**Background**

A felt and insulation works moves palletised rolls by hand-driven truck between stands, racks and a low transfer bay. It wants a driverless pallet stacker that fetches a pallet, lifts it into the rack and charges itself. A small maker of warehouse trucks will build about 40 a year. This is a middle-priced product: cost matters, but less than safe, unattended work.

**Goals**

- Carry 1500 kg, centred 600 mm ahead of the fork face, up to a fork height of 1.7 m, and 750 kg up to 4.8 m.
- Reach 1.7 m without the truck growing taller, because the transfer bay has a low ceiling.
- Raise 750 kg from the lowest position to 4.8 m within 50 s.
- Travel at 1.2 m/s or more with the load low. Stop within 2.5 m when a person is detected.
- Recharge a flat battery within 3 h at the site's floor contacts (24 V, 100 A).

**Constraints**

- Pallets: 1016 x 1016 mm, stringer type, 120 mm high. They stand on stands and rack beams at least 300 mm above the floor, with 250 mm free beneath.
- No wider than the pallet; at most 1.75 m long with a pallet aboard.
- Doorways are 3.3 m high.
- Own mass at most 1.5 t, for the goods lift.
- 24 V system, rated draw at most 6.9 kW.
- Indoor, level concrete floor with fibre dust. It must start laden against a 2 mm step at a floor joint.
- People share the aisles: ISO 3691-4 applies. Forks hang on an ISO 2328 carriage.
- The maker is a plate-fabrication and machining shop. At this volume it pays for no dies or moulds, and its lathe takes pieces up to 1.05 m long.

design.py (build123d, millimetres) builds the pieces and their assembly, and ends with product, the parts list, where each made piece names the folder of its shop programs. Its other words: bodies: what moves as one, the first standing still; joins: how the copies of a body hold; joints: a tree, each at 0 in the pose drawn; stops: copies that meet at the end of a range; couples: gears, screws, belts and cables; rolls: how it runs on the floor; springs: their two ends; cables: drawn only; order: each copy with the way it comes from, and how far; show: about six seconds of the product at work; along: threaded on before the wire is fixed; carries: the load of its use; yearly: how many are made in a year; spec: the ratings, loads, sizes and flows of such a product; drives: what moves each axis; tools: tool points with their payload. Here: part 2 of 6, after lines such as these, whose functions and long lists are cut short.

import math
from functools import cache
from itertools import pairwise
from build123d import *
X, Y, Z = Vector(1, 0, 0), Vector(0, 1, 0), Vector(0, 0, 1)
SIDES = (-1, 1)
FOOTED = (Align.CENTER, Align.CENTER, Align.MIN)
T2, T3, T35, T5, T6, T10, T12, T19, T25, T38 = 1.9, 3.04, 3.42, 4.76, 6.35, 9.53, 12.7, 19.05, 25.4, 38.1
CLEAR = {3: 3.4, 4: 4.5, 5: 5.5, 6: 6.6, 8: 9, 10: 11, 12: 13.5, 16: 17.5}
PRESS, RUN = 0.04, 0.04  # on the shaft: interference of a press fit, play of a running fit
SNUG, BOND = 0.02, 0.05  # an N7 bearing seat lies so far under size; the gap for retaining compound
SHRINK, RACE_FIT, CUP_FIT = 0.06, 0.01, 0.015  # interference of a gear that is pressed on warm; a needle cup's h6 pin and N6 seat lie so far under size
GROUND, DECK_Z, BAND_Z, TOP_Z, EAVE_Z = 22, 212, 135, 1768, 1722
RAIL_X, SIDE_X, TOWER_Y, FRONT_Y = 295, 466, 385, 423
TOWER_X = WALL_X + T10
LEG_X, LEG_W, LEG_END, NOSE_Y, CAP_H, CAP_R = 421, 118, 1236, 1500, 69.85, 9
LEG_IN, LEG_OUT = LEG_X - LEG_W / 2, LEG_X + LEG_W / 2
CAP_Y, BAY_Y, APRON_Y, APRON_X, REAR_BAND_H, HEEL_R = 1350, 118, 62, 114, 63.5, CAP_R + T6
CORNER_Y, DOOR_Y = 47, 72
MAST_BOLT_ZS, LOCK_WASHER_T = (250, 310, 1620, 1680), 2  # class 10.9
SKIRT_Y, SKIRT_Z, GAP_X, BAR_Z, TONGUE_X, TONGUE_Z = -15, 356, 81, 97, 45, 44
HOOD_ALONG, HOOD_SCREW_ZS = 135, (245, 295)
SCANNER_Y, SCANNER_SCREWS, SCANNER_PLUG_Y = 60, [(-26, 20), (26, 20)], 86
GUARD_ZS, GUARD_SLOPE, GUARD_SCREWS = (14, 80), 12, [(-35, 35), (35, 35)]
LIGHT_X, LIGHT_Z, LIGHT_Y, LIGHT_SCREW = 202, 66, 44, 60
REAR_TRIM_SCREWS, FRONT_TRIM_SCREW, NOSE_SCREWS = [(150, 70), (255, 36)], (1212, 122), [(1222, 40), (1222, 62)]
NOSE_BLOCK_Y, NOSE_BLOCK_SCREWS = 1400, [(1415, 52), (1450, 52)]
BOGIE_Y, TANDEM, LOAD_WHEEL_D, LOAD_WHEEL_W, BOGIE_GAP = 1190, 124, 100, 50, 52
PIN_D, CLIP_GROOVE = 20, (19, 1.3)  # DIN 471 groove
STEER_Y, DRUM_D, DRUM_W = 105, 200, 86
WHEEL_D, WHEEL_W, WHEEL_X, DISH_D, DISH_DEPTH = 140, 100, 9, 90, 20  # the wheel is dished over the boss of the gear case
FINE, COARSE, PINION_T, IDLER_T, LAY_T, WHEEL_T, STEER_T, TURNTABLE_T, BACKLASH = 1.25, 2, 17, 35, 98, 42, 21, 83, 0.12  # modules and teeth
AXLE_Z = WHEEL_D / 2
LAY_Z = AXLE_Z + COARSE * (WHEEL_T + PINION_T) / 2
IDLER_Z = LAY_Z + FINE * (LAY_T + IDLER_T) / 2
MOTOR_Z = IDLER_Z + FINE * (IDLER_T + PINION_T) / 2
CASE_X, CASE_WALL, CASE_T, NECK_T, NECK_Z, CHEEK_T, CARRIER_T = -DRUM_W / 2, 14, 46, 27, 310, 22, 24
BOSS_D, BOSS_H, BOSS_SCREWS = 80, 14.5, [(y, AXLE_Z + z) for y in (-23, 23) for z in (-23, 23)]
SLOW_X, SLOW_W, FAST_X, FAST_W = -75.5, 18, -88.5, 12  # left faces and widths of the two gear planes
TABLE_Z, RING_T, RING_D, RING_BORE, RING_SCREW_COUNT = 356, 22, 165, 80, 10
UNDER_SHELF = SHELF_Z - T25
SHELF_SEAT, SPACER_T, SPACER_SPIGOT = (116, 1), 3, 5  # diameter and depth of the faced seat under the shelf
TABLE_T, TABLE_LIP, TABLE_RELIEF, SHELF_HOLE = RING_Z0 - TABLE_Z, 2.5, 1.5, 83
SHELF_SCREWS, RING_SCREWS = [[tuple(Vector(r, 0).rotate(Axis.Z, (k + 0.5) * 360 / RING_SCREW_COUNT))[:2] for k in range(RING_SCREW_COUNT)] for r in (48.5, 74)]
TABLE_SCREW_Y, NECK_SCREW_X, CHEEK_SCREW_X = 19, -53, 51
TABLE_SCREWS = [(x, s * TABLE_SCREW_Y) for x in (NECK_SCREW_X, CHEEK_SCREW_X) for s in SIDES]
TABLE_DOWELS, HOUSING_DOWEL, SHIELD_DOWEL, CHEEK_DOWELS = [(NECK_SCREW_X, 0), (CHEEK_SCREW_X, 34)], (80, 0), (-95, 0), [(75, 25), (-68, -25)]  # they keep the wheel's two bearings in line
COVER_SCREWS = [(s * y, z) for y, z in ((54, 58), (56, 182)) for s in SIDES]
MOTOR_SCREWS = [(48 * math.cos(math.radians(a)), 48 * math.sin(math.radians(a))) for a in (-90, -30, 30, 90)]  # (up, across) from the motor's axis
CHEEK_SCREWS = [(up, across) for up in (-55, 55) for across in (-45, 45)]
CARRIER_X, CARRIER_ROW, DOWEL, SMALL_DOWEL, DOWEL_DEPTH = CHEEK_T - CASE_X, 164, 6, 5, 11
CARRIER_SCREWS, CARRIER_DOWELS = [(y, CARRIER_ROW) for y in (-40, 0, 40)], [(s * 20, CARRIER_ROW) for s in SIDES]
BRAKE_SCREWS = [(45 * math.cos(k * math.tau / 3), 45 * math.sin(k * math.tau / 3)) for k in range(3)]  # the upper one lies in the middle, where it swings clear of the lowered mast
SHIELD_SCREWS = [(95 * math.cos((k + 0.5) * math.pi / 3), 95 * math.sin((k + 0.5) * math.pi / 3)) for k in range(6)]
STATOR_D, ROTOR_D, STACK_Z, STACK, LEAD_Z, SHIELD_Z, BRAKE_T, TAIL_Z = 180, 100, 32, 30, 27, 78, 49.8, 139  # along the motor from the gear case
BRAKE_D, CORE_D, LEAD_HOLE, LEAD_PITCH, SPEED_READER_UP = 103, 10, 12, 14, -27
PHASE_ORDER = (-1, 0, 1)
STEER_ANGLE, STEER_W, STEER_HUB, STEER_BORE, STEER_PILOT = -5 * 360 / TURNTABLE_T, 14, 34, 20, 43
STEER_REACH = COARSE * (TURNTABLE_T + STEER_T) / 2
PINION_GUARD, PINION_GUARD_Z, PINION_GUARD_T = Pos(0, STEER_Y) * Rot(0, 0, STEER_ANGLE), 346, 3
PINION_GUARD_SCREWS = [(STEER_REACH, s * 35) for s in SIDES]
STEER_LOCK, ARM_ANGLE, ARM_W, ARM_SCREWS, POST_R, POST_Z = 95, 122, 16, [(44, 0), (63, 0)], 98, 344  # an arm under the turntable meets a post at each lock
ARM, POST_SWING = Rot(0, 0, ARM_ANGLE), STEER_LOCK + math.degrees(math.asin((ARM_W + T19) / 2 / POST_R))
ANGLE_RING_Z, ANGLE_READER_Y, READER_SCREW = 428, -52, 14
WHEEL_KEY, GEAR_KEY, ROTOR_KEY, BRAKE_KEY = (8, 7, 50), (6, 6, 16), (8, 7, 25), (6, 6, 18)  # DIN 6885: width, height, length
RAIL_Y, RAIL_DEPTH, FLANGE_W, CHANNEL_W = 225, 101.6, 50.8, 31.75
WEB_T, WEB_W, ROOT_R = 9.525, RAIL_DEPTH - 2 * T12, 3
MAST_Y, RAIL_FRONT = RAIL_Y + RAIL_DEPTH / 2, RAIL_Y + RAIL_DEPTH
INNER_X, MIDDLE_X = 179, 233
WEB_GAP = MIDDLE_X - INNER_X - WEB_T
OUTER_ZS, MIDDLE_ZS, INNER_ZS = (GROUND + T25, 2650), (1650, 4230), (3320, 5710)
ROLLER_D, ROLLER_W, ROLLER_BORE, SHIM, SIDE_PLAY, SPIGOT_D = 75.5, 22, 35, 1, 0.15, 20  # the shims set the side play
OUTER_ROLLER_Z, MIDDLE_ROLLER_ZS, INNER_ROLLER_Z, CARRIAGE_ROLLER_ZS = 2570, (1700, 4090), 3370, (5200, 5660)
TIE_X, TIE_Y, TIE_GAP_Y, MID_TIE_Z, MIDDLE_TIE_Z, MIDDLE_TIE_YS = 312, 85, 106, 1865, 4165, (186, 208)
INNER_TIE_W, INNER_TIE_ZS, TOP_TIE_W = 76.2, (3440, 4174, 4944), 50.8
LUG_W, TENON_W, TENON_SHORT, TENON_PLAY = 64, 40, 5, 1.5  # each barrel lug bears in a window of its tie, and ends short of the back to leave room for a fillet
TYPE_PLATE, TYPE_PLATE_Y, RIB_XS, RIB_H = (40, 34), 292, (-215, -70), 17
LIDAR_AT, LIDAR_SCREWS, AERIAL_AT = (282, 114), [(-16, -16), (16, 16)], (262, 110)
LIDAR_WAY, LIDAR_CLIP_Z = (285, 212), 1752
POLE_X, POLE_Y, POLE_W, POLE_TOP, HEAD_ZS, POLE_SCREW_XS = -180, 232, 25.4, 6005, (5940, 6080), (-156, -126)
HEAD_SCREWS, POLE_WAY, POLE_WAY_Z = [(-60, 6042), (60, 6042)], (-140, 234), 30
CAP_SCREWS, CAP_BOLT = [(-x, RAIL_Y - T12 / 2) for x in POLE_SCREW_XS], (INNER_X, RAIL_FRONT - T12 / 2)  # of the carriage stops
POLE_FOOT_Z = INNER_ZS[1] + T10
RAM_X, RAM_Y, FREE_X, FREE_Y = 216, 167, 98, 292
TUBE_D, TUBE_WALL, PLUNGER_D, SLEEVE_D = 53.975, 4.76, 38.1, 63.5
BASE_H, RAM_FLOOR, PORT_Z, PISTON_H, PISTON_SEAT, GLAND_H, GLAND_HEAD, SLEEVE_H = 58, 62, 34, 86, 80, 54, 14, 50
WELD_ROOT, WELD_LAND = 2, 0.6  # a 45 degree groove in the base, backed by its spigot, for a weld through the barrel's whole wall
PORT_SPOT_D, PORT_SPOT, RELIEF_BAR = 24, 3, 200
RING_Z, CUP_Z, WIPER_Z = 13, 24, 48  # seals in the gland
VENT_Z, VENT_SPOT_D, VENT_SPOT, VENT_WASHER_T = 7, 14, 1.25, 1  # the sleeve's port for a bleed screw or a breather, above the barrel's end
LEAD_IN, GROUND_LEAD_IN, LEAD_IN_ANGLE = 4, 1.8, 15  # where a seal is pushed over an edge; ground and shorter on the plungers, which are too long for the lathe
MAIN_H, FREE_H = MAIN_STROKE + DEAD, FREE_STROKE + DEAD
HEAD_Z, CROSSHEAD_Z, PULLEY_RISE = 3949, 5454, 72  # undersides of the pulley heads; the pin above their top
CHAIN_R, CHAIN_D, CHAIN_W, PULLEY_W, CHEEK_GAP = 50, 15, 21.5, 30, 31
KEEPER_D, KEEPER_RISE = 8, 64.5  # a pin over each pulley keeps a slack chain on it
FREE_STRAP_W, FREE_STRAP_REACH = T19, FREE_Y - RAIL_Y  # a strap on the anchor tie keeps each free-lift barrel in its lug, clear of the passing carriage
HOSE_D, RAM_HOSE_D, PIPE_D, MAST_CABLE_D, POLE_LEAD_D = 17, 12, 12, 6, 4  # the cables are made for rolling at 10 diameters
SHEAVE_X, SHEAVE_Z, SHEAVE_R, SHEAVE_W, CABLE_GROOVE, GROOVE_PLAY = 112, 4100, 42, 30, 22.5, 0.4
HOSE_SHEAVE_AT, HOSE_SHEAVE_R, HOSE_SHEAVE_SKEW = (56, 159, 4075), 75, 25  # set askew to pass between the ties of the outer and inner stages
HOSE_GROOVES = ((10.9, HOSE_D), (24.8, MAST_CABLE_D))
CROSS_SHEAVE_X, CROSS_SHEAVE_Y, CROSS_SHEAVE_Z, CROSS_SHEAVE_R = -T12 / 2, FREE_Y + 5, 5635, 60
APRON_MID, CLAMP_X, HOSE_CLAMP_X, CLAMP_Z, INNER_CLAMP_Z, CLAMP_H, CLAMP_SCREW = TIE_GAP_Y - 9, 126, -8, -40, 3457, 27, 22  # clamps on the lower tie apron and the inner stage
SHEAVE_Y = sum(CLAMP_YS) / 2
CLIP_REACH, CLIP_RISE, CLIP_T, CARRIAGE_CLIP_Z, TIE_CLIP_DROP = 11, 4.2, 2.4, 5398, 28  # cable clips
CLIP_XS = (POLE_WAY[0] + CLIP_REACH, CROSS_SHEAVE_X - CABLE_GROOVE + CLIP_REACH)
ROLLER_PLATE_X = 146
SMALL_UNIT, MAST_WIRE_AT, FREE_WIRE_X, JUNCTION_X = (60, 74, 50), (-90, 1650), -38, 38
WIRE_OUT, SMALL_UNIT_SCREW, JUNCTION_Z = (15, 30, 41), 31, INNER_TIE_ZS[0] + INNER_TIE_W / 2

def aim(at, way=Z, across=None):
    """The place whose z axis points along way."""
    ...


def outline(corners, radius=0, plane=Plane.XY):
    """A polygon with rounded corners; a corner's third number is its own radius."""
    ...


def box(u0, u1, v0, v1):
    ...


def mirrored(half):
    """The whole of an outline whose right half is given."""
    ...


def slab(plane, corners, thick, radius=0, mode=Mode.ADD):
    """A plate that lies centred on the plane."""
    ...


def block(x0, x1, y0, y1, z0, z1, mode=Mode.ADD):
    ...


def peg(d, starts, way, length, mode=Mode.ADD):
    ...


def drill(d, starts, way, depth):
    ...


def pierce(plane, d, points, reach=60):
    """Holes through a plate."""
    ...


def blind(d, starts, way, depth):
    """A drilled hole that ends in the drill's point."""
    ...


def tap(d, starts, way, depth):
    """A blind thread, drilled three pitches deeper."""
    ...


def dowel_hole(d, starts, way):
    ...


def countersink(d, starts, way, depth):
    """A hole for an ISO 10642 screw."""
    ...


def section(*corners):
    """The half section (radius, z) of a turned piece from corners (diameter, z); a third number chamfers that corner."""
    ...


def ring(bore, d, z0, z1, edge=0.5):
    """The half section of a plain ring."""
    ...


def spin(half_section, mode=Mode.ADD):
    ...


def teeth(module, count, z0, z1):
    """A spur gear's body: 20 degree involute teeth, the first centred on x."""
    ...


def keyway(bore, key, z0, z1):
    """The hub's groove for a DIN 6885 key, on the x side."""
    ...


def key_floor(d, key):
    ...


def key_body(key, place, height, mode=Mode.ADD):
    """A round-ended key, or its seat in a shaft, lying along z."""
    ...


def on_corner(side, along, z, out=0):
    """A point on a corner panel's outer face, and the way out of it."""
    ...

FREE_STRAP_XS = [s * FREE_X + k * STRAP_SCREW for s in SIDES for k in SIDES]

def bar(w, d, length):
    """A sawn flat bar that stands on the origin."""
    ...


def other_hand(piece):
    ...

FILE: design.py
def make_apron_liner():
    with BuildPart() as part:
        slab(Plane.XZ, [(APRON_X, GROUND), (310, GROUND), (310, BAND_Z - 5), (262, BAR_Z), (APRON_X, BAR_Z)], T2, 1.5)
        pierce(Plane.XZ, 12, [(LIGHT_X, LIGHT_Z)])
        pierce(Plane.XZ, CLEAR[4], [(LIGHT_X + s * LIGHT_SCREW, LIGHT_Z) for s in SIDES])
    return part.part


@cache
def make_scanner_hood_right():
    """A shell, open toward the deck and the corner panel."""
    outer = [(335, DECK_Z), (482, DECK_Z), (482, 312), (466, 340), (446, 340), (335, 272)], [(338, DECK_Z), (470, DECK_Z), (470, 300), (460, 314), (448, 314), (338, 250)]
    inner = [(339, DECK_Z), (478, DECK_Z), (478, 311), (464, 336), (447, 336), (339, 270)], [(342, DECK_Z), (468, DECK_Z), (468, 299), (459, 312), (449, 312), (342, 249)]
    with BuildPart() as part:
        for (full, face), wall, mode in ((outer, 0, Mode.ADD), (inner, 3, Mode.SUBTRACT)):
            loft([outline(face, plane=Plane.XZ.offset(10 - wall)), outline(full, plane=Plane.XZ.offset(-6))], ruled=True, mode=mode)
            extrude(outline(full, plane=Plane.XZ.offset(-6)), amount=DOOR_Y - 12 - wall, dir=Y, mode=mode)
        with Locations(*[aim(*on_corner(1, HOOD_ALONG, z)) for z in HOOD_SCREW_ZS]):
            Cylinder(6, 47, align=FOOTED)
        extrude(outline([(TOWER_X, 0), (SIDE_X, CORNER_Y), (SIDE_X, 100), (TOWER_X, 100)]), amount=400, dir=Z, mode=Mode.SUBTRACT)
        drill(3.2, [on_corner(1, HOOD_ALONG, z)[0] for z in HOOD_SCREW_ZS], on_corner(1, 0, 0)[1], 14)
    return part.part


def make_scanner_hood_left():
    return other_hand(make_scanner_hood_right())


@cache
def make_light_bezel_right():
    back, z0, x0, x1 = APRON_Y - T2, GUARD_ZS[0], APRON_X + 10, LEG_IN - 1
    with BuildPart() as part:
        extrude(outline([(back, z0), (back, 84), (LIGHT_Y - 2, 84), (LIGHT_Y - 4, 46), (4, 34), (2, z0)], plane=Plane.YZ.offset(x0)), amount=x1 - x0, dir=X)
        loft([outline([(LIGHT_Y, 30), (LIGHT_Y, 82), (LIGHT_Y - 1, 82), (LIGHT_Y - 3, 30)], plane=Plane.YZ.offset(285)),
              outline([(LIGHT_Y, 30), (LIGHT_Y, 82), (10, 58), (4, 30)], plane=Plane.YZ.offset(x1))], ruled=True)
        extrude(outline([(x0, 0), (x0 + 30, 0), (x0, LIGHT_Y - 6)]), amount=60, dir=Z, mode=Mode.SUBTRACT)
        for a, b in ((x0 + 34, 236), (240, 298), (302, x1 - 4)):
            extrude(outline([(back - 4, z0), (back - 4, 44), (LIGHT_Y - 3, 42), (7, 31), (6, z0)], plane=Plane.YZ.offset(a)), amount=b - a, dir=X, mode=Mode.SUBTRACT)
        block(280, x1 - 4, LIGHT_Y + 1, back, 48, 79, Mode.SUBTRACT)
        block(LIGHT_X - 70, LIGHT_X + 70, 30, LIGHT_Y + 10, LIGHT_Z - 14, LIGHT_Z + 14, Mode.SUBTRACT)
        drill(12, [(LIGHT_X, back, LIGHT_Z)], -Y, 10)
        drill(CLEAR[4], [(LIGHT_X + s * LIGHT_SCREW, back, LIGHT_Z) for s in SIDES], -Y, 10)
    return part.part


def make_light_bezel_left():
    return other_hand(make_light_bezel_right())


GUARD_PLAN = mirrored([(42, 0, 6), (58, 16, 6), (58, BAY_Y - T2, 2)])
GUARD_WELL = (96, 54)  # diameter and floor
GUARD_TOP = Plane((0, BAY_Y - T2, GUARD_ZS[1]), x_dir=X, z_dir=Z.rotate(Axis.X, GUARD_SLOPE))


def make_corner_guard():
    z0, z1 = GUARD_ZS
    with BuildPart() as part:
        extrude(outline(GUARD_PLAN, plane=Plane.XY.offset(z0)), amount=z1 - z0, dir=Z)
        split(bisect_by=GUARD_TOP, keep=Keep.BOTTOM)
        drill(GUARD_WELL[0], [(0, SCANNER_Y, GUARD_WELL[1])], Z, z1)
        tap(8, [(x, BAY_Y - T2, z) for x, z in GUARD_SCREWS], -Y, 16)
    return part.part


NOSE_HALF = LEG_W / 2 - T10 - T6
NOSE_PLAN = mirrored([(NOSE_HALF, NOSE_BLOCK_Y, 2), (NOSE_HALF, 1472, 6), (NOSE_HALF - 20, NOSE_Y - 6, 6)])
NOSE_ZS = (28, 74)


def make_nose_block():
    with BuildPart() as part:
        extrude(outline(NOSE_PLAN, plane=Plane.XY.offset(NOSE_ZS[0])), amount=NOSE_ZS[1] - NOSE_ZS[0], dir=Z)
        for s in SIDES:
            tap(6, [(s * NOSE_HALF, y, z) for y, z in NOSE_BLOCK_SCREWS], X * -s, 13)
    return part.part


def make_nose_cheek():
    z0, z1 = NOSE_ZS
    with BuildPart() as part:
        slab(Plane.YZ, [(1212, z0), (1470, z0), (1470, z1), (1345, 100), (LEG_END, 100), (1212, z1 - 2)], T6, 3)
        slab(Plane.YZ, [(LEG_END + 6, z0 + 7), (1325, z0 + 7), (1305, 68), (LEG_END + 6, 68)], T6, 4, Mode.SUBTRACT)
        pierce(Plane.YZ, 6, NOSE_SCREWS)
        pierce(Plane.YZ, CLEAR[6], NOSE_BLOCK_SCREWS)
    return part.part


# Bogies
def pin_section(grip, d, tight=0):
    """A headed pin with a DIN 471 groove just beyond the grip; the length tight under its head is a press fit."""
    floor, width = CLIP_GROOVE
    seat = [(PIN_D + PRESS, 0), (PIN_D + PRESS, tight), (d, tight + 0.5)] if tight else [(d, 0)]
    return section((0, -3), (26, -3, 0.5), (26, 0), *seat, (d, grip), (floor, grip), (floor, grip + width), (d, grip + width), (d, grip + 4, 0.8), (0, grip + 4))


AXLE_GRIP, PULLEY_GRIP = BOGIE_GAP + 2 * T10 + 0.2, CHEEK_GAP + 2 * T10 + 0.2
BUSH_PLAY, BUSH_BORE, LINK_SEAT = 0.75, PIN_D + 0.1, 9
BUSH_FLANGE = (LEG_W - BOGIE_GAP) / 2 - 2 * T10 - BUSH_PLAY
LOAD_AXLE, PULLEY_PIN = pin_section(AXLE_GRIP, PIN_D - RUN, LINK_SEAT), pin_section(PULLEY_GRIP, PIN_D - RACE_FIT)
BOGIE_PIN = section((0, -3), (26, -3, 0.5), (26, 0), (PIN_D - RUN, 0), (PIN_D - RUN, LEG_W, 1), (0, LEG_W))
BOGIE_BUSH = section((BUSH_BORE, -BUSH_FLANGE, 0.5), (34, -BUSH_FLANGE, 0.5), (34, 0), (25 + PRESS, 0), (25 + PRESS, LINK_SEAT, 0.5), (BUSH_BORE, LINK_SEAT, 0.5))


def turned(half_section):
    with BuildPart() as part:
        spin(half_section)
    return part.part


def make_bogie_link():
    end = TANDEM / 2 + 20
    with BuildPart() as part:
        slab(Plane.YZ, mirrored([(16, -24), (end, -18), (end, 18), (16, 24)]), T10, 12)
        pierce(Plane.YZ, 25, [(0, 0)])
        pierce(Plane.YZ, PIN_D, [(s * TANDEM / 2, 0) for s in SIDES])
    return part.part


def make_bogie_bush():
    return turned(BOGIE_BUSH)


def make_bogie_pin():
    with BuildPart() as part:
        spin(BOGIE_PIN)
        tap(8, [(0, 0, LEG_W)], -Z, 16)
    return part.part


def make_load_axle():
    return turned(LOAD_AXLE)


CASE_OUTLINE = mirrored([(22, 20, 30), (62, 48, 20), (68.5, 95, 40), (68.5, 235, 30), (42, 278, 20), (36, NECK_Z, 10), (36, TABLE_Z, 2)])
COVER_OUTLINE = mirrored([*CASE_OUTLINE[:5], (36, NECK_Z - 3, 8)])
CARRIER_OUTLINE = mirrored([(22, 32, 12), (42, 52, 20), (56, 150, 20), (56, CARRIER_ROW + 18, 8)])
CHEEK_OUTLINE = mirrored([(56, CARRIER_ROW - 18, 8), (70, 185, 30), (70, 300, 20), (42, 335, 10), (42, TABLE_Z, 2), (7, TABLE_Z, 1), (7, TABLE_Z - 12, 6.9)])
GEAR_ROOMS = [(AXLE_Z, 91), (LAY_Z, 128), (IDLER_Z, 51), (MOTOR_Z, 46)]
BEARING_W, PILOT_D, PILOT_H, SHAFT_HOLE, BRAKE_HOLE, GEAR_PIN_D = 12, 40, 4, 32, 108, 12
# The wheel runs on two sealed spherical roller bearings, which align themselves and need no setting: the one in the case locates the shaft, and the one in the carrier floats
SEAT_D, SEAT_LIP, SEAT_W, FLOAT_FIT = 52, 46, 23, 0.02
SEAT_XS, HUB_XS = (CASE_X + BOSS_H - SEAT_W, CARRIER_X), (WHEEL_X - WHEEL_W / 2 + DISH_DEPTH, WHEEL_X + WHEEL_W / 2)
GEAR_PIN_SEAT, GEAR_PIN_POCKET = GEAR_PIN_D - PRESS, GEAR_PIN_D + RUN
GEAR_PIN_L, GEAR_PIN_FLOOR, POCKET_DEPTH = 47, 2, 3.2  # the pins are shut in between blind seats in case and cover
FLOAT_SEAT = BEARING_W + 0.2  # leaves the rotor its end float
MOTOR_HOLES = [(across, MOTOR_Z + up) for up, across in MOTOR_SCREWS]
CHEEK_DOWEL_HOLES = CARRIER_DOWELS + [(-across, MOTOR_Z + up) for up, across in CHEEK_DOWELS]


def gear_room():
    """The pocket of the gear case, in the y-z plane."""
    with BuildSketch() as sketch:
        for z, d in GEAR_ROOMS:
            with Locations((0, z)):
                Circle(d / 2)
        fillet([v for v in sketch.vertices() if all(abs(v.Y - z) > 1 for z, _ in GEAR_ROOMS)], 4)
    return sketch.sketch


def make_gear_case():
    """Its face toward the motor is x = 0."""
    with BuildPart() as part:
        extrude(outline(CASE_OUTLINE, plane=Plane.YZ), amount=CASE_T, dir=-X)
        block(-CASE_T, -NECK_T, -50, 50, NECK_Z, TABLE_Z, Mode.SUBTRACT)
        extrude(Plane.YZ.offset(-CASE_WALL) * gear_room(), amount=CASE_T, dir=-X, mode=Mode.SUBTRACT)
        peg(BOSS_D, [(0, 0, AXLE_Z)], X, BOSS_H)
        drill(SEAT_D - SNUG, [(BOSS_H, 0, AXLE_Z)], -X, SEAT_W)
        tap(5, [(BOSS_H, y, z) for y, z in BOSS_SCREWS], -X, 12)
        drill(PILOT_D, [(0, 0, MOTOR_Z)], -X, PILOT_H + 0.5)
        pierce(Plane.YZ, SEAT_LIP, [(0, AXLE_Z)])
        pierce(Plane.YZ, SHAFT_HOLE, [(0, MOTOR_Z)])
        drill(GEAR_PIN_SEAT, [(-GEAR_PIN_FLOOR, 0, z) for z in (LAY_Z, IDLER_Z)], -X, CASE_WALL)
        dowel_hole(DOWEL, [(0, 0, MOTOR_Z + HOUSING_DOWEL[0])], -X)
        dowel_hole(DOWEL, [(TABLE_DOWELS[0][0] - CASE_X, TABLE_DOWELS[0][1], TABLE_Z)], -Z)
        pierce(Plane.YZ, CLEAR[6], MOTOR_HOLES)
        tap(6, [(-CASE_T, y, z) for y, z in COVER_SCREWS], X, 13)
        tap(8, [(NECK_SCREW_X - CASE_X, s * TABLE_SCREW_Y, TABLE_Z) for s in SIDES], -Z, 19)
    return part.part


def make_gear_cover():  # it goes on with liquid gasket and keeps the grease in
    with BuildPart() as part:
        slab(Plane.YZ, COVER_OUTLINE, T5)
        pierce(Plane.YZ, CLEAR[6], MOTOR_HOLES + COVER_SCREWS)
        drill(GEAR_PIN_POCKET, [(T5 / 2, 0, z) for z in (LAY_Z, IDLER_Z)], -X, POCKET_DEPTH)
    return part.part


def make_fork_cheek():
    """Its face toward the motor is x = 0."""
    with BuildPart() as part:
        extrude(outline(CHEEK_OUTLINE, plane=Plane.YZ), amount=CHEEK_T, dir=X)
        pierce(Plane.YZ, 8, CARRIER_SCREWS)
        pierce(Plane.YZ, DOWEL, CHEEK_DOWEL_HOLES)
        dowel_hole(DOWEL, [(TABLE_DOWELS[1][0] + CASE_X, TABLE_DOWELS[1][1], TABLE_Z)], -Z)
        pierce(Plane.YZ, BRAKE_HOLE, [(0, MOTOR_Z)])
        pierce(Plane.YZ, CLEAR[6], [(across, MOTOR_Z + up) for up, across in CHEEK_SCREWS])
        tap(8, [(CHEEK_SCREW_X + CASE_X, s * TABLE_SCREW_Y, TABLE_Z) for s in SIDES], -Z, 19)
    return part.part


def make_bearing_carrier():
    """With it off, the wheel and the outer bearing are drawn from the shaft. Its face toward the wheel is x = 0."""
    with BuildPart() as part:
        extrude(outline(CARRIER_OUTLINE, plane=Plane.YZ), amount=CARRIER_T, dir=X)
        pierce(Plane.YZ, SEAT_D + FLOAT_FIT, [(0, AXLE_Z)])
        pierce(Plane.YZ, CLEAR[8], CARRIER_SCREWS)
        pierce(Plane.YZ, DOWEL + 0.1, CARRIER_DOWELS)
    return part.part


def make_bearing_retainer():
    with BuildPart() as part:
        Cylinder(BOSS_D / 2, T3, align=FOOTED)
        Hole(SEAT_LIP / 2)
        pierce(Plane.XY, CLEAR[5], [(y, z - AXLE_Z) for y, z in BOSS_SCREWS])
    return part.part


MOTOR_WALL, SHIELD_IN, MOTOR_BEARING_D, CUP_SEAT = 15, 71, 42, 18 - CUP_FIT  # 6004 bearings, HK1212 needle cups
MOTOR_SEAT, STATOR_SEAT = MOTOR_BEARING_D - SNUG, STATOR_D + BOND
MOTOR_HOUSING = section((30, -PILOT_H, 0.5), (PILOT_D - RUN, -PILOT_H, 0.5), (PILOT_D - RUN, 0), (DRUM_D, 0, 2), (DRUM_D, SHIELD_Z, 0.5), (STATOR_SEAT, SHIELD_Z, 0.5), (STATOR_SEAT, STACK_Z),
                        (174, STACK_Z), (174, MOTOR_WALL), (MOTOR_SEAT, MOTOR_WALL, 0.5), (MOTOR_SEAT, MOTOR_WALL - BEARING_W), (30, MOTOR_WALL - BEARING_W))
MOTOR_SHIELD = section((MOTOR_SEAT, SHIELD_IN, 0.5), (STATOR_D - RUN, SHIELD_IN, 0.5), (STATOR_D - RUN, SHIELD_Z), (DRUM_D, SHIELD_Z, 0.3), (DRUM_D, DRUM_W, 0.3), (35, DRUM_W, 0.5), (35, SHIELD_IN + FLOAT_SEAT), (MOTOR_SEAT, SHIELD_IN + FLOAT_SEAT))
PINION_Z, PINION_SEAT, BRAKE_BORE, GEAR_BORE = CASE_X - FAST_X - FAST_W, 12.03, 19, 22
MOTOR_SHAFT = section((0, -PINION_Z - FAST_W), (PINION_SEAT, -PINION_Z - FAST_W, 0.5), (PINION_SEAT, -PINION_Z), (20.01, -PINION_Z, 1), (20.01, MOTOR_WALL), (26, MOTOR_WALL), (26, 24), (31, 24, 0.5), (31, STACK_Z),
                      (25 + PRESS, STACK_Z), (25 + PRESS, SHIELD_IN, 0.5), (20.01, SHIELD_IN), (20.01, DRUM_W + 1), (BRAKE_BORE + SNUG, DRUM_W + 2), (BRAKE_BORE + SNUG, TAIL_Z, 0.5),
                      (12 - BOND, TAIL_Z), (12 - BOND, TAIL_Z + 9, 0.5), (0, TAIL_Z + 9))
ROTOR_HUB = ring(25, ROTOR_D - RUN, 0, STACK)
LEAD_MOUTHS, LEAD_DEPTH = [(DRUM_D / 2, k * LEAD_PITCH, LEAD_Z) for k in PHASE_ORDER], 17
COLLAR_D, SHAFT_END, END_WASHER_T = 36, SEAT_XS[1] + SEAT_W, 3  # the shaft stops short, so that its end screw clamps bearing, spacer and wheel against the collar
WHEEL_SHAFT = section((0, SLOW_X), (GEAR_BORE + SHRINK, SLOW_X, 0.5), (GEAR_BORE + SHRINK, SLOW_X + SLOW_W), (25.01, SLOW_X + SLOW_W, 0.5), (25.01, CASE_X + BOSS_H), (COLLAR_D, CASE_X + BOSS_H, 0.5), (COLLAR_D, HUB_XS[0], 0.5),
                      (30 + SNUG, HUB_XS[0]), (30 + SNUG, HUB_XS[1] - 1, 0.5), (25.01, HUB_XS[1] - 1), (25.01, SHAFT_END - 0.5, 0.5), (0, SHAFT_END - 0.5))
TABLE_BORE, TABLE_FLOOR, SLEEVE_TOP, SLEEVE_BORE = 56, TABLE_T - TABLE_RELIEF, 444, 52
CABLE_SLEEVE = section((SLEEVE_BORE, 0, 1), (TABLE_BORE - BOND, 0, 0.5), (TABLE_BORE - BOND, TABLE_FLOOR), (60 - BOND, TABLE_FLOOR), (60 - BOND, SLEEVE_TOP - TABLE_Z, 0.5), (SLEEVE_BORE, SLEEVE_TOP - TABLE_Z, 1.5))


def gear_blank(module, count, width, bore):
    tip = module * (count + 2)
    return section((bore, 0, 0.3), (tip, 0), (tip, width), (bore, width, 0.3))


SPIGOT = 26
MOTOR_PINION, LAY_GEAR = gear_blank(FINE, PINION_T, FAST_W, 12), gear_blank(FINE, LAY_T, FAST_W, SPIGOT)
IDLER_GEAR, WHEEL_GEAR = gear_blank(FINE, IDLER_T, FAST_W, CUP_SEAT), gear_blank(COARSE, WHEEL_T, SLOW_W, GEAR_BORE)
STEER_TIP, STEER_KEY = COARSE * (STEER_T + 2), (6, 6, 32)
STEERING_PINION = section((STEER_BORE, 0, 0.3), (STEER_TIP, 0), (STEER_TIP, STEER_W), (34, STEER_W), (34, STEER_HUB, 0.5), (STEER_BORE, STEER_HUB, 0.3))
RING_SPACER = section((66, -SPACER_SPIGOT, 0.5), (RING_BORE - RUN, -SPACER_SPIGOT, 1), (RING_BORE - RUN, 0), (114, 0, 0.3), (114, SPACER_T, 0.3), (SHELF_HOLE - RUN, SPACER_T),
                      (SHELF_HOLE - RUN, SPACER_T + SPACER_SPIGOT, 1), (66, SPACER_T + SPACER_SPIGOT, 0.5))
LAY_STEP, TABLE_TIP = SLOW_X - FAST_X, COARSE * (TURNTABLE_T + 2)
LAY_PINION = section((CUP_SEAT, 0, 0.3), (SPIGOT - RUN, 0, 0.5), (SPIGOT - RUN, LAY_STEP), (COARSE * (PINION_T + 2), LAY_STEP), (COARSE * (PINION_T + 2), LAY_STEP + SLOW_W), (CUP_SEAT, LAY_STEP + SLOW_W, 0.3))
TURNTABLE = section((TABLE_BORE, 0, 0.5), (TABLE_TIP, 0), (TABLE_TIP, TABLE_T + TABLE_LIP), (RING_D + 0.1, TABLE_T + TABLE_LIP, 0.5), (RING_D + 0.1, TABLE_T), (134, TABLE_T), (134, TABLE_FLOOR), (TABLE_BORE, TABLE_FLOOR, 0.5))
IDLER_SPACER, WHEEL_SPACER = ring(GEAR_PIN_D + 0.2, 20, 0, 19), ring(25.1, COLLAR_D, 0, SEAT_XS[1] - HUB_XS[1])


def make_motor_housing():
    with BuildPart() as part:
        spin(MOTOR_HOUSING)
        drill(6, [(*p, 0) for p in MOTOR_SCREWS], Z, MOTOR_WALL)
        tap(4, [(*p, SHIELD_Z) for p in SHIELD_SCREWS], -Z, 10)
        drill(DOWEL + 0.1, [(*HOUSING_DOWEL, 0)], Z, MOTOR_WALL)
        dowel_hole(SMALL_DOWEL, [(*SHIELD_DOWEL, SHIELD_Z)], -Z)
        drill(LEAD_HOLE, LEAD_MOUTHS, -X, LEAD_DEPTH)
    return part.part


def make_motor_shield():
    with BuildPart() as part:
        spin(MOTOR_SHIELD)
        countersink(4, [(*p, DRUM_W) for p in SHIELD_SCREWS], -Z, DRUM_W - SHIELD_Z)
        drill(6, [(*p, SHIELD_IN) for p in CHEEK_SCREWS], Z, 20)
        drill(5, [(*p, SHIELD_IN) for p in BRAKE_SCREWS], Z, 20)
        drill(DOWEL + 0.1, [(*p, SHIELD_IN) for p in CHEEK_DOWELS], Z, 20)
        drill(SMALL_DOWEL + 0.1, [(*SHIELD_DOWEL, SHIELD_IN)], Z, 20)
    return part.part


ROTOR_KEY_Z, GEAR_KEY_Z, BRAKE_KEY_Z, WHEEL_KEY_Z = STACK_Z + STACK / 2, SLOW_X + SLOW_W / 2, DRUM_W + 12, sum(HUB_XS) / 2


def make_motor_shaft():
    with BuildPart() as part:
        spin(MOTOR_SHAFT)
        key_body(ROTOR_KEY, (key_floor(25, ROTOR_KEY), 0, ROTOR_KEY_Z), 10, Mode.SUBTRACT)
        key_body(BRAKE_KEY, (key_floor(BRAKE_BORE, BRAKE_KEY), 0, BRAKE_KEY_Z), 10, Mode.SUBTRACT)
    return part.part


def make_rotor_hub():
    with BuildPart() as part:
        spin(ROTOR_HUB)
        keyway(25, ROTOR_KEY, 0, STACK)
        with PolarLocations(33, 6, start_angle=30):
            Hole(10)
    return part.part


def make_wheel_shaft():
    with BuildPart() as part:
        spin(WHEEL_SHAFT)
        key_body(WHEEL_KEY, (key_floor(30, WHEEL_KEY), 0, WHEEL_KEY_Z), 10, Mode.SUBTRACT)
        tap(8, [(0, 0, SHAFT_END - 0.5)], -Z, 20)
        key_body(GEAR_KEY, (key_floor(GEAR_BORE, GEAR_KEY), 0, GEAR_KEY_Z), 10, Mode.SUBTRACT)
    return part.part


def spur_gear(blank, module, count, key=None):
    """Teeth round a bored blank."""
    bore, width = min(r for r, _ in blank) * 2, max(z for _, z in blank)
    with BuildPart() as part:
        teeth(module, count, 0, width)
        spin([(0, 0), (bore / 2 + 0.3, 0), (bore / 2, 0.3), (bore / 2, width - 0.3), (bore / 2 + 0.3, width), (0, width)], Mode.SUBTRACT)
        if key:
            keyway(bore, key, 0, width)
    return part.part


def make_motor_pinion():
    return spur_gear(MOTOR_PINION, FINE, PINION_T)


def make_lay_gear():
    return spur_gear(LAY_GEAR, FINE, LAY_T)


def make_idler_gear():
    return spur_gear(IDLER_GEAR, FINE, IDLER_T)


def make_wheel_gear():
    return spur_gear(WHEEL_GEAR, COARSE, WHEEL_T, GEAR_KEY)


def make_steering_pinion():
    with BuildPart() as part:
        spin([(min(r, 17), z) for r, z in STEERING_PINION if (r, z) != (STEER_TIP / 2, STEER_W)])
        teeth(COARSE, STEER_T, 0, STEER_W)
        spin([(0, 0), (STEER_BORE / 2 + 0.3, 0), (STEER_BORE / 2, 0.3), (STEER_BORE / 2, STEER_W), (0, STEER_W)], Mode.SUBTRACT)
        keyway(STEER_BORE, STEER_KEY, 0, STEER_HUB)
    return part.part


def make_lay_pinion():
    with BuildPart() as part:
        spin([(min(r, SPIGOT / 2 + 1), z) for r, z in LAY_PINION])
        teeth(COARSE, PINION_T, LAY_STEP, LAY_STEP + SLOW_W)
        drill(CUP_SEAT, [(0, 0, 0)], Z, LAY_STEP + SLOW_W)
    return part.part


def make_turntable():
    """The tips of its teeth stand up round the slewing ring and centre it."""
    top = TABLE_T + TABLE_LIP
    with BuildPart() as part:
        teeth(COARSE, TURNTABLE_T, 0, top)
        spin([(0, 0), *TURNTABLE[1::-1], *TURNTABLE[:3:-1], (0, top)], Mode.SUBTRACT)
        countersink(8, [(*p, TABLE_FLOOR) for p in TABLE_SCREWS], -Z, TABLE_FLOOR)
        drill(5, [(*p, 0) for p in RING_SCREWS], Z, TABLE_T)
        drill(DOWEL + 0.1, [(*p, 0) for p in TABLE_DOWELS], Z, TABLE_T)
        drill(8, [(ARM * Pos(*p)).position for p in ARM_SCREWS], Z, TABLE_T)
    return part.part


def make_steering_arm():
    """It lies along x under the turntable; its origin is the steering axis."""
    half = [(32, 15, 4), (74, 15, 8), (84, ARM_W / 2, 8), (POST_R + 6, ARM_W / 2, 3)]
    with BuildPart() as part:
        extrude(outline([*[(x, -y, r) for x, y, r in half], *half[::-1]]), amount=T10, dir=Z)
        countersink(8, [(*p, 0) for p in ARM_SCREWS], Z, T10)
    return part.part


def make_ring_spacer():
    """Its spigots centre the slewing ring in the shelf."""
    with BuildPart() as part:
        spin(RING_SPACER)
        pierce(Plane.XY, CLEAR[5], SHELF_SCREWS)
    return part.part


def make_pinion_guard():
    """Closes the nip of the steering gears from below and from both sides; its origin is the steering axis."""
    z0, z1, wall, room = PINION_GUARD_Z, UNDER_SHELF, PINION_GUARD_T, TABLE_TIP / 2 + 2
    with BuildPart() as part:
        revolve(outline(box(0, room + wall, z0, z1), plane=Plane.XZ).rotate(Axis.Z, -30), Axis.Z, 60)
        extrude(outline([(0, -29), (STEER_REACH + 29, -29, 28), (STEER_REACH + 29, 29, 28), (0, 29)], plane=Plane.XY.offset(z0)), amount=z1 - z0, dir=Z)
        slab(Plane.XY.offset(z1 - wall / 2), box(STEER_REACH - 7, STEER_REACH + 7, -42, 42), wall, 4)
        extrude(outline([(0, -26), (STEER_REACH + 26, -26, 25), (STEER_REACH + 26, 26, 25), (0, 26)], plane=Plane.XY.offset(z0 + wall)), amount=z1 - z0, dir=Z, mode=Mode.SUBTRACT)
        drill(2 * room, [(0, 0, z0 + wall)], Z, z1 - z0)
        drill(2 * room - 12, [(0, 0, z0)], Z, wall)
        drill(CLEAR[4], [(*p, z1) for p in PINION_GUARD_SCREWS], -Z, wall)
    return part.part


def make_encoder_plate():
    with BuildPart() as part:
        Cylinder(BRAKE_D / 2, T3, align=FOOTED)
        Hole(18)
        pierce(Plane.XY, CLEAR[5], BRAKE_SCREWS)
        pierce(Plane.XY, 3, [(SPEED_READER_UP, s * READER_SCREW) for s in SIDES])
    return part.part


def make_idler_spacer():
    return turned(IDLER_SPACER)


def make_wheel_spacer():
    return turned(WHEEL_SPACER)


def make_cable_sleeve():
    return turned(CABLE_SLEEVE)

# Mast. Rails stand on their origin. Each stage is welded in a jig and straightened, and its tracks are masked from the coat
def make_outer_rail():
    """A channel with its back on y = 0, open toward +y."""
    z0, z1 = OUTER_ZS
    with BuildPart() as part:
        block(-RAIL_DEPTH / 2, RAIL_DEPTH / 2, 0, CHANNEL_W, 0, z1 - z0)
        block(-WEB_W / 2, WEB_W / 2, T12, CHANNEL_W, 0, z1 - z0, Mode.SUBTRACT)
        drill(12, [(0, 0, z - z0) for z in MAST_BOLT_ZS], Y, T12)
        drill(SPIGOT_D, [(0, 0, OUTER_ROLLER_Z - z0)], Y, T12)
    return part.part


def rolled_rail(zs, rollers):
    """A length of hot-rolled mast profile; its root radii lie within the chamfers of the rollers."""
    half = [(FLANGE_W / 2, -RAIL_DEPTH / 2), (FLANGE_W / 2, -WEB_W / 2), (WEB_T / 2, -WEB_W / 2, ROOT_R), (WEB_T / 2, WEB_W / 2, ROOT_R), (FLANGE_W / 2, WEB_W / 2), (FLANGE_W / 2, RAIL_DEPTH / 2)]
    with BuildPart() as part:
        extrude(outline(mirrored(half)), amount=zs[1] - zs[0], dir=Z)
        pierce(Plane.YZ, SPIGOT_D, [(0, z - zs[0]) for z in rollers])
    return part.part


def make_middle_rail():
    return rolled_rail(MIDDLE_ZS, MIDDLE_ROLLER_ZS)


CAP_THREAD = (0, CAP_BOLT[1] - MAST_Y, INNER_ZS[1] - INNER_ZS[0])


def make_inner_rail():
    with BuildPart() as part:
        add(rolled_rail(INNER_ZS, [INNER_ROLLER_Z]))
        tap(8, [CAP_THREAD], -Z, 19)
    return part.part


def make_carriage_stop():
    """It closes the top of an inner rail, so that a carriage on slack chains can't leave the mast"""
    back, web = RAIL_Y - T12, INNER_X + WEB_T / 2
    with BuildPart() as part:
        slab(Plane.XY, [(116, back), (202, back), (202, 245), (web - 1, 255), (web - 1, 300), (192, 310), (192, RAIL_FRONT + 2), (146, RAIL_FRONT + 2), (116, 250)], T10, 3)
        pierce(Plane.XY, CLEAR[6], CAP_SCREWS)
        pierce(Plane.XY, CLEAR[8], [CAP_BOLT])
        pierce(Plane.XY, 16, [(-POLE_WAY[0], POLE_WAY[1])])
    return part.part


def stub_section(gap):
    """A roller's stub that spans the gap to the next web, on a spigot."""
    seat, end = gap - SIDE_PLAY - ROLLER_W - SHIM, gap - SIDE_PLAY - 1
    return section((0, -8), (SPIGOT_D - 0.2, -8, 0.8), (SPIGOT_D - 0.2, 0), (45, 0), (45, seat), (ROLLER_BORE + 0.02, seat), (ROLLER_BORE + 0.02, end, 1), (0, end))


CARRIAGE_GAP = INNER_X - WEB_T / 2 - ROLLER_PLATE_X
STAGE_STUB, CARRIAGE_STUB = stub_section(WEB_GAP), stub_section(CARRIAGE_GAP)


def make_stage_stub():
    return turned(STAGE_STUB)


def make_carriage_stub():
    return turned(CARRIAGE_STUB)


def make_outer_top_tie():
    with BuildPart() as part:
        slab(Plane.XY, mirrored([(TIE_X, TIE_Y, 12), (TIE_X, RAIL_FRONT), (RAIL_X, RAIL_FRONT), (RAIL_X, 148, 8), (250, TIE_GAP_Y, 8)]), T38)
        pierce(Plane.XY, CLEAR[5], [(LIDAR_AT[0] + x, LIDAR_AT[1] + y) for x, y in LIDAR_SCREWS])
    return part.part


def make_outer_mid_tie():
    relief = [(RAIL_X, RAIL_Y + 8), (RAIL_X + 4, RAIL_Y - 4, 2.5), (RAIL_X - 8, RAIL_Y)]  # clears the rail's corner
    with BuildPart() as part:
        slab(Plane.XY, mirrored([(262, TIE_Y + 5, 12), (TIE_X, 150, 12), (TIE_X, RAIL_FRONT), (RAIL_X, RAIL_FRONT), *relief, (RAIL_X - CHANNEL_W, RAIL_Y), (251, 205), (251, 135, 8), (230, TIE_GAP_Y, 8)]), T38)
        pierce(Plane.XY, CLEAR[16], [(s * (RAM_X + CHAIN_R), RAM_Y) for s in SIDES])
        pierce(Plane.XY, 8, [LIDAR_WAY])
        pierce(Plane.XY, 5, [AERIAL_AT])
        drill(6, [(*AERIAL_AT, T38 / 2)], -Z, 12)
    return part.part


def make_tie_rib():
    x0, x1 = RIB_XS
    with BuildPart() as part:
        slab(Plane.XZ, [(x0, 0), (x1, 0), (x1 - 10, RIB_H / 2, 10), (x0 + 25, RIB_H, 20)], T12)
    return part.part


def make_type_plate():
    w, h = TYPE_PLATE
    with BuildPart() as part:
        slab(Plane.YZ, box(-w / 2, w / 2, -h / 2, h / 2), T2, 3)
    return part.part


def make_tie_gusset():
    with BuildPart() as part:
        slab(Plane.YZ, [(192, 0), (RAIL_Y + 3, -70), (RAIL_Y + 25, -70), (RAIL_Y + 25, 0)], T10)
    return part.part


def make_tie_apron():
    """The hose guard under each outer tie."""
    with BuildPart() as part:
        slab(Plane.XZ, mirrored([(230, 0, 0), (230, -95), (150, -95), (130, -80)]), T12, 6)
        pierce(Plane.XZ, 6, [(x + k * CLAMP_SCREW, CLAMP_Z) for x in (-CLAMP_X, HOSE_CLAMP_X) for k in SIDES])
    return part.part


def make_middle_top_tie():
    y0, y1 = MIDDLE_TIE_YS
    inner = MIDDLE_X - FLANGE_W / 2
    with BuildPart() as part:
        slab(Plane.XY, mirrored([(226, y0, 8), (246, y1 - 4, 8), (246, RAIL_Y), (inner + 1, RAIL_Y), (inner + 1, y1, 3)]), T38)
    return part.part


def make_middle_foot_tie():
    return bar(63.5, T12, 2 * MIDDLE_X + FLANGE_W)


def make_head_block():
    with BuildPart() as part:
        slab(Plane.XY, [(RAM_X - 28, 138, 4), (RAM_X + 28, 138, 4), (RAM_X + 28, RAIL_Y), (MIDDLE_X - 24, RAIL_Y), (MIDDLE_X - 24, 207, 4), (RAM_X - 28, 197, 4)], T19)
        pierce(Plane.XY, CLEAR[12], [(RAM_X, RAM_Y)])
    return part.part


def make_pulley_cheek():
    with BuildPart() as part:
        slab(Plane.XZ, mirrored([(24, 0), (24, PULLEY_RISE + 16, 20), (13, PULLEY_RISE + KEEPER_RISE + 12, 10)]), T10)
        pierce(Plane.XZ, KEEPER_D, [(0, PULLEY_RISE + KEEPER_RISE)])
        pierce(Plane.XZ, PIN_D + 0.2, [(0, PULLEY_RISE)])
    return part.part


def make_sheave_hanger():
    y0, y1 = MIDDLE_TIE_YS
    with BuildPart() as part:
        slab(Plane.YZ, [(y0, MIDDLE_TIE_Z), (SHEAVE_Y - 20, SHEAVE_Z + 10, 14), (SHEAVE_Y - 20, SHEAVE_Z - 20, 14), (SHEAVE_Y + 30, SHEAVE_Z - 20, 14), (y1, SHEAVE_Z + 40, 14), (y1, MIDDLE_TIE_Z)], T12)
        pierce(Plane.YZ, 10, [(SHEAVE_Y, SHEAVE_Z)])
    return part.part


def make_hose_hanger():
    """Its origin is the sheave's axis"""
    top = MIDDLE_TIE_Z - HOSE_SHEAVE_AT[2]
    with BuildPart() as part:
        slab(Plane.XZ, [(-20, -20, 14), (25, -20, 14), (55, 30, 14), (55, top), (32, top), (32, 55, 14), (-20, 15, 14)], T12)
        pierce(Plane.XZ, 10, [(0, 0)])
    return part.part


INNER_SPAN = 2 * INNER_X + FLANGE_W


def make_inner_tie():
    with BuildPart() as part:
        Box(INNER_TIE_W, T12, INNER_SPAN, align=FOOTED)
        pierce(Plane.XZ, 4, [(-TIE_CLIP_DROP, INNER_SPAN / 2 + CLIP_XS[0])])
    return part.part


def make_anchor_tie():
    """The chains pull the barrel lugs against the upper edges of its windows. Its inner fillets to the rails end under the straps' feet."""
    half = TENON_W / 2 + TENON_PLAY
    with BuildPart() as part:
        slab(Plane.XZ, box(-INNER_SPAN / 2, INNER_SPAN / 2, -INNER_TIE_W / 2, INNER_TIE_W / 2), T12)
        for s in SIDES:
            slab(Plane.XZ, box(s * FREE_X - half, s * FREE_X + half, -T25 / 2 - 1, T25 / 2), T12, TENON_PLAY, Mode.SUBTRACT)
        pierce(Plane.XZ, 4, [(x, -TIE_CLIP_DROP) for x in CLIP_XS])
        pierce(Plane.XZ, 6, [(x, (INNER_TIE_W - FREE_STRAP_W) / 2) for x in FREE_STRAP_XS])
    return part.part


def make_inner_lower_tie():
    with BuildPart() as part:
        slab(Plane.XZ, box(-INNER_SPAN / 2, INNER_SPAN / 2, -INNER_TIE_W / 2, INNER_TIE_W / 2), T12)
        pierce(Plane.XZ, 5, [(x, s * SMALL_UNIT_SCREW) for x in (FREE_WIRE_X, JUNCTION_X) for s in SIDES])
        pierce(Plane.XZ, 6, [(s * CLAMP_X + k * CLAMP_SCREW, INNER_CLAMP_Z - JUNCTION_Z) for s in SIDES for k in SIDES])
    return part.part


def make_inner_top_tie():
    with BuildPart() as part:
        slab(Plane.XZ, mirrored([(38, -95, 8), (38, -TOP_TIE_W, 6), (INNER_SPAN / 2, -TOP_TIE_W), (INNER_SPAN / 2, 0)]), T12)
        tap(6, [(s * x, 0, 0) for s in SIDES for x, _ in CAP_SCREWS], -Z, 18)
    return part.part


def make_inner_foot_plate():
    with BuildPart() as part:
        slab(Plane.XY, box(-INNER_SPAN / 2, INNER_SPAN / 2, RAIL_Y, RAIL_FRONT - 4), T25, 3)
        pierce(Plane.XY, CLEAR[10], [(s * FREE_X, FREE_Y) for s in SIDES])
    return part.part


def make_inner_chain_lug():
    x = RAM_X - CHAIN_R
    with BuildPart() as part:
        slab(Plane.XY, [(x - 18, RAM_Y - 19, 8), (x + 16, RAM_Y - 19, 8), (x + 16, RAIL_Y - T12), (x - 18, RAIL_Y - T12)], T25)
        pierce(Plane.XY, CLEAR[16], [(x, RAM_Y)])
    return part.part


def make_barrel_lug():
    """Steadies a free-lift barrel and anchors its chain. It is welded round its tenon's end, and round its shoulders except under the nuts."""
    half = [(TENON_W / 2, RAIL_Y - T12 + TENON_SHORT), (TENON_W / 2, RAIL_Y, TENON_PLAY), (LUG_W / 2, RAIL_Y), (LUG_W / 2, FREE_Y - 12)]
    with BuildPart() as part:
        slab(Plane.XY, [(FREE_X + x, *rest) for x, *rest in mirrored(half)], T25)
        pierce(Plane.XY, TUBE_D + 1, [(FREE_X, FREE_Y)])
        pierce(Plane.XY, CLEAR[16], [(FREE_X, FREE_Y - CHAIN_R)])
    return part.part


def make_crosshead():
    with BuildPart() as part:
        slab(Plane.XY, box(-FREE_X - 28, FREE_X + 28, FREE_Y - 28, FREE_Y + 28), T19, 4)
        pierce(Plane.XY, CLEAR[12], [(s * FREE_X, FREE_Y) for s in SIDES])
    return part.part


def make_sheave_post():
    rise = CROSS_SHEAVE_Z - CROSSHEAD_Z - T19
    with BuildPart() as part:
        slab(Plane.YZ, mirrored([(20, 0), (20, rise + 20, 16)]), T12)
        pierce(Plane.YZ, 10, [(0, rise)])
    return part.part


TREAD = 2 * CHAIN_R - CHAIN_D
CHAIN_PULLEY = section((26 - CUP_FIT, -PULLEY_W / 2, 0.5), (112, -PULLEY_W / 2, 0.8), (112, -CHAIN_W / 2), (TREAD, -CHAIN_W / 2), (TREAD, CHAIN_W / 2), (112, CHAIN_W / 2),
                       (112, PULLEY_W / 2, 0.8), (26 - CUP_FIT, PULLEY_W / 2, 0.5))  # for BL534 leaf chain


def sheave_section(radius, rim, *grooves):
    """radius is that of what runs on it; a groove is its distance from the hanger and its hose's or cable's diameter."""
    cuts = [(across, z + s * (d + GROOVE_PLAY) / 2) for z, d in grooves for across, s in ((rim, -1), (2 * radius - d, -1), (2 * radius - d, 1), (rim, 1))]
    return section((12.1, 0.2, 0.5), (rim, 0.2, 0.5), *cuts, (rim, SHEAVE_W - 0.2, 0.5), (12.1, SHEAVE_W - 0.2, 0.5))


SHEAVE, HOSE_SHEAVE = sheave_section(SHEAVE_R, 96, (CABLE_GROOVE, POLE_LEAD_D)), sheave_section(HOSE_SHEAVE_R, 160, *HOSE_GROOVES)
CARRIAGE_SHEAVE = sheave_section(CROSS_SHEAVE_R, 130, (CABLE_GROOVE, MAST_CABLE_D))


def make_chain_pulley():
    return turned(CHAIN_PULLEY)


def make_pulley_pin():
    return turned(PULLEY_PIN)


def make_sheave():
    return turned(SHEAVE)


def make_hose_sheave():
    return turned(HOSE_SHEAVE)


def make_carriage_sheave():
    return turned(CARRIAGE_SHEAVE)


def make_pole_foot():
    with BuildPart() as part:
        slab(Plane.XY, box(POLE_X - 22, POLE_X + 64, RAIL_Y - T12 - 2, POLE_Y + 18), T6, 3)
        pierce(Plane.XY, 12, [POLE_WAY])
        pierce(Plane.XY, CLEAR[6], [(x, RAIL_Y - T12 / 2) for x in POLE_SCREW_XS])
    return part.part


POLE_WALL, POLE_L = 2.4, POLE_TOP - POLE_FOOT_Z - T6


def make_pole():
    with BuildPart() as part:
        extrude(outline(box(-POLE_W / 2, POLE_W / 2, -POLE_W / 2, POLE_W / 2), 3), amount=POLE_L, dir=Z)
        inside = POLE_W / 2 - POLE_WALL
        extrude(outline(box(-inside, inside, -inside, inside), 3 - POLE_WALL), amount=POLE_L, dir=Z, mode=Mode.SUBTRACT)
        drill(12, [(POLE_W / 2, 0, POLE_WAY_Z)], -X, POLE_WALL)
    return part.part


def make_pole_head():
    z0, z1 = HEAD_ZS
    with BuildPart() as part:
        slab(Plane.XZ, mirrored([(16, z0), (112, z1 - 55), (112, z1)]), T5, 4)
        pierce(Plane.XZ, CLEAR[5], HEAD_SCREWS)
    return part.part


# Rams: all four share base, sleeve and gland. The free-lift pair has sealed pistons, whose larger area makes it move first. Insides
TUBE_BORE, GLAND_THREAD, GLAND_NOSE, GUIDE_D, CUP_D, WIPER_D = TUBE_D - 2 * TUBE_WALL, 56, 50, PLUNGER_D + 0.1, 46.1, 48.1
LAND_D = TUBE_BORE + 2 * WELD_LAND
RAM_BASE = section((0, 0), (TUBE_D, 0, 1), (TUBE_D, BASE_H - WELD_ROOT - TUBE_WALL + WELD_LAND), (LAND_D, BASE_H - WELD_ROOT), (LAND_D, BASE_H), (TUBE_BORE - 0.3, BASE_H),
                   (TUBE_BORE - 0.3, RAM_FLOOR, 0.8), (0, RAM_FLOOR))
RAM_SLEEVE = section((TUBE_D + 0.3, 0, 0.5), (SLEEVE_D, 0, 1), (SLEEVE_D, SLEEVE_H, 0.5), (GLAND_THREAD, SLEEVE_H), (GLAND_THREAD, 31), (GLAND_THREAD + 1, 31), (GLAND_THREAD + 1, 27),
                     (GLAND_NOSE, 27, 1), (GLAND_NOSE, 10), (TUBE_D + 0.3, 10))
GLAND_SEAT = GLAND_H - GLAND_HEAD
VENT_PORT = Vector(0, VENT_SPOT - SLEEVE_D / 2, SLEEVE_H - GLAND_SEAT + VENT_Z)
RAM_GLAND = section((GUIDE_D, 0, 0.5), (44, 0, 0.3), (44, RING_Z - 2.5), (GLAND_NOSE - 0.06, RING_Z - 2.5, 0.5), (GLAND_NOSE - 0.06, RING_Z),
                    (46.8, RING_Z), (46.8, RING_Z + 2.65), (GLAND_NOSE - 0.06, RING_Z + 2.65), (GLAND_NOSE - 0.06, 22),
                    (GLAND_THREAD, 22, 1), (GLAND_THREAD, GLAND_SEAT - 3), (53.6, GLAND_SEAT - 3), (53.6, GLAND_SEAT), (SLEEVE_D, GLAND_SEAT), (SLEEVE_D, GLAND_H, 1), (WIPER_D, GLAND_H, 0.5), (WIPER_D, WIPER_Z),
                    (GUIDE_D, WIPER_Z), (GUIDE_D, CUP_Z + 6.5), (CUP_D, CUP_Z + 6.5), (CUP_D, CUP_Z), (GUIDE_D, CUP_Z))
PORT, FITTING_STUD, FITTING_H = Vector(0, PORT_SPOT - TUBE_D / 2, PORT_Z), 13.5, 22
PISTON_D, PISTON_GRIP, OIL_GROOVE = 44.2, 14, (8, 1.5)
SEAL_Z, SEAL_FLOOR, WASHER_T, LEAD_IN_SLOPE = 8, TUBE_BORE - 8, 1.5, math.tan(math.radians(LEAD_IN_ANGLE))
PISTON_TOP = [(PISTON_D, PISTON_H, 0.5), (GUIDE_D, PISTON_H, 0.3), (GUIDE_D, PISTON_SEAT), (CLEAR[12], PISTON_SEAT), (CLEAR[12], PISTON_SEAT - PISTON_GRIP), (22, PISTON_SEAT - PISTON_GRIP)]
RAM_PISTON = section((22, 0), (PISTON_D, 0, 1), *PISTON_TOP)
FREE_PISTON = section((22, 0), (PISTON_D, 0, 1), (PISTON_D, SEAL_Z), (SEAL_FLOOR, SEAL_Z), (SEAL_FLOOR, SEAL_Z + 6.5), (PISTON_D, SEAL_Z + 6.5), *PISTON_TOP)


def make_ram_base():
    with BuildPart() as part:
        spin(RAM_BASE)
        tap(10, [(0, 0, 0)], Z, 17)
        drill(PORT_SPOT_D, [PORT], -Y, PORT_SPOT)
        blind(12.5, [PORT], Y, 25)
        drill(14, [PORT], Y, 14)  # ISO 9974 port M14 x 1.5
        drill(8, [(0, 0, RAM_FLOOR)], -Z, RAM_FLOOR - PORT_Z)
    return part.part


def barrel(height, lead_in):
    length = height - GLAND_H - BASE_H
    mouth = [(TUBE_BORE + 2 * LEAD_IN_SLOPE * LEAD_IN, length), (TUBE_BORE, length - LEAD_IN)] if lead_in else [(TUBE_BORE, length)]
    return turned(section((TUBE_BORE, 0), (TUBE_D, 0), (TUBE_D, length), *mouth))


def make_main_barrel():
    return barrel(MAIN_H, lead_in=False)


def make_free_lift_barrel():
    return barrel(FREE_H, lead_in=True)
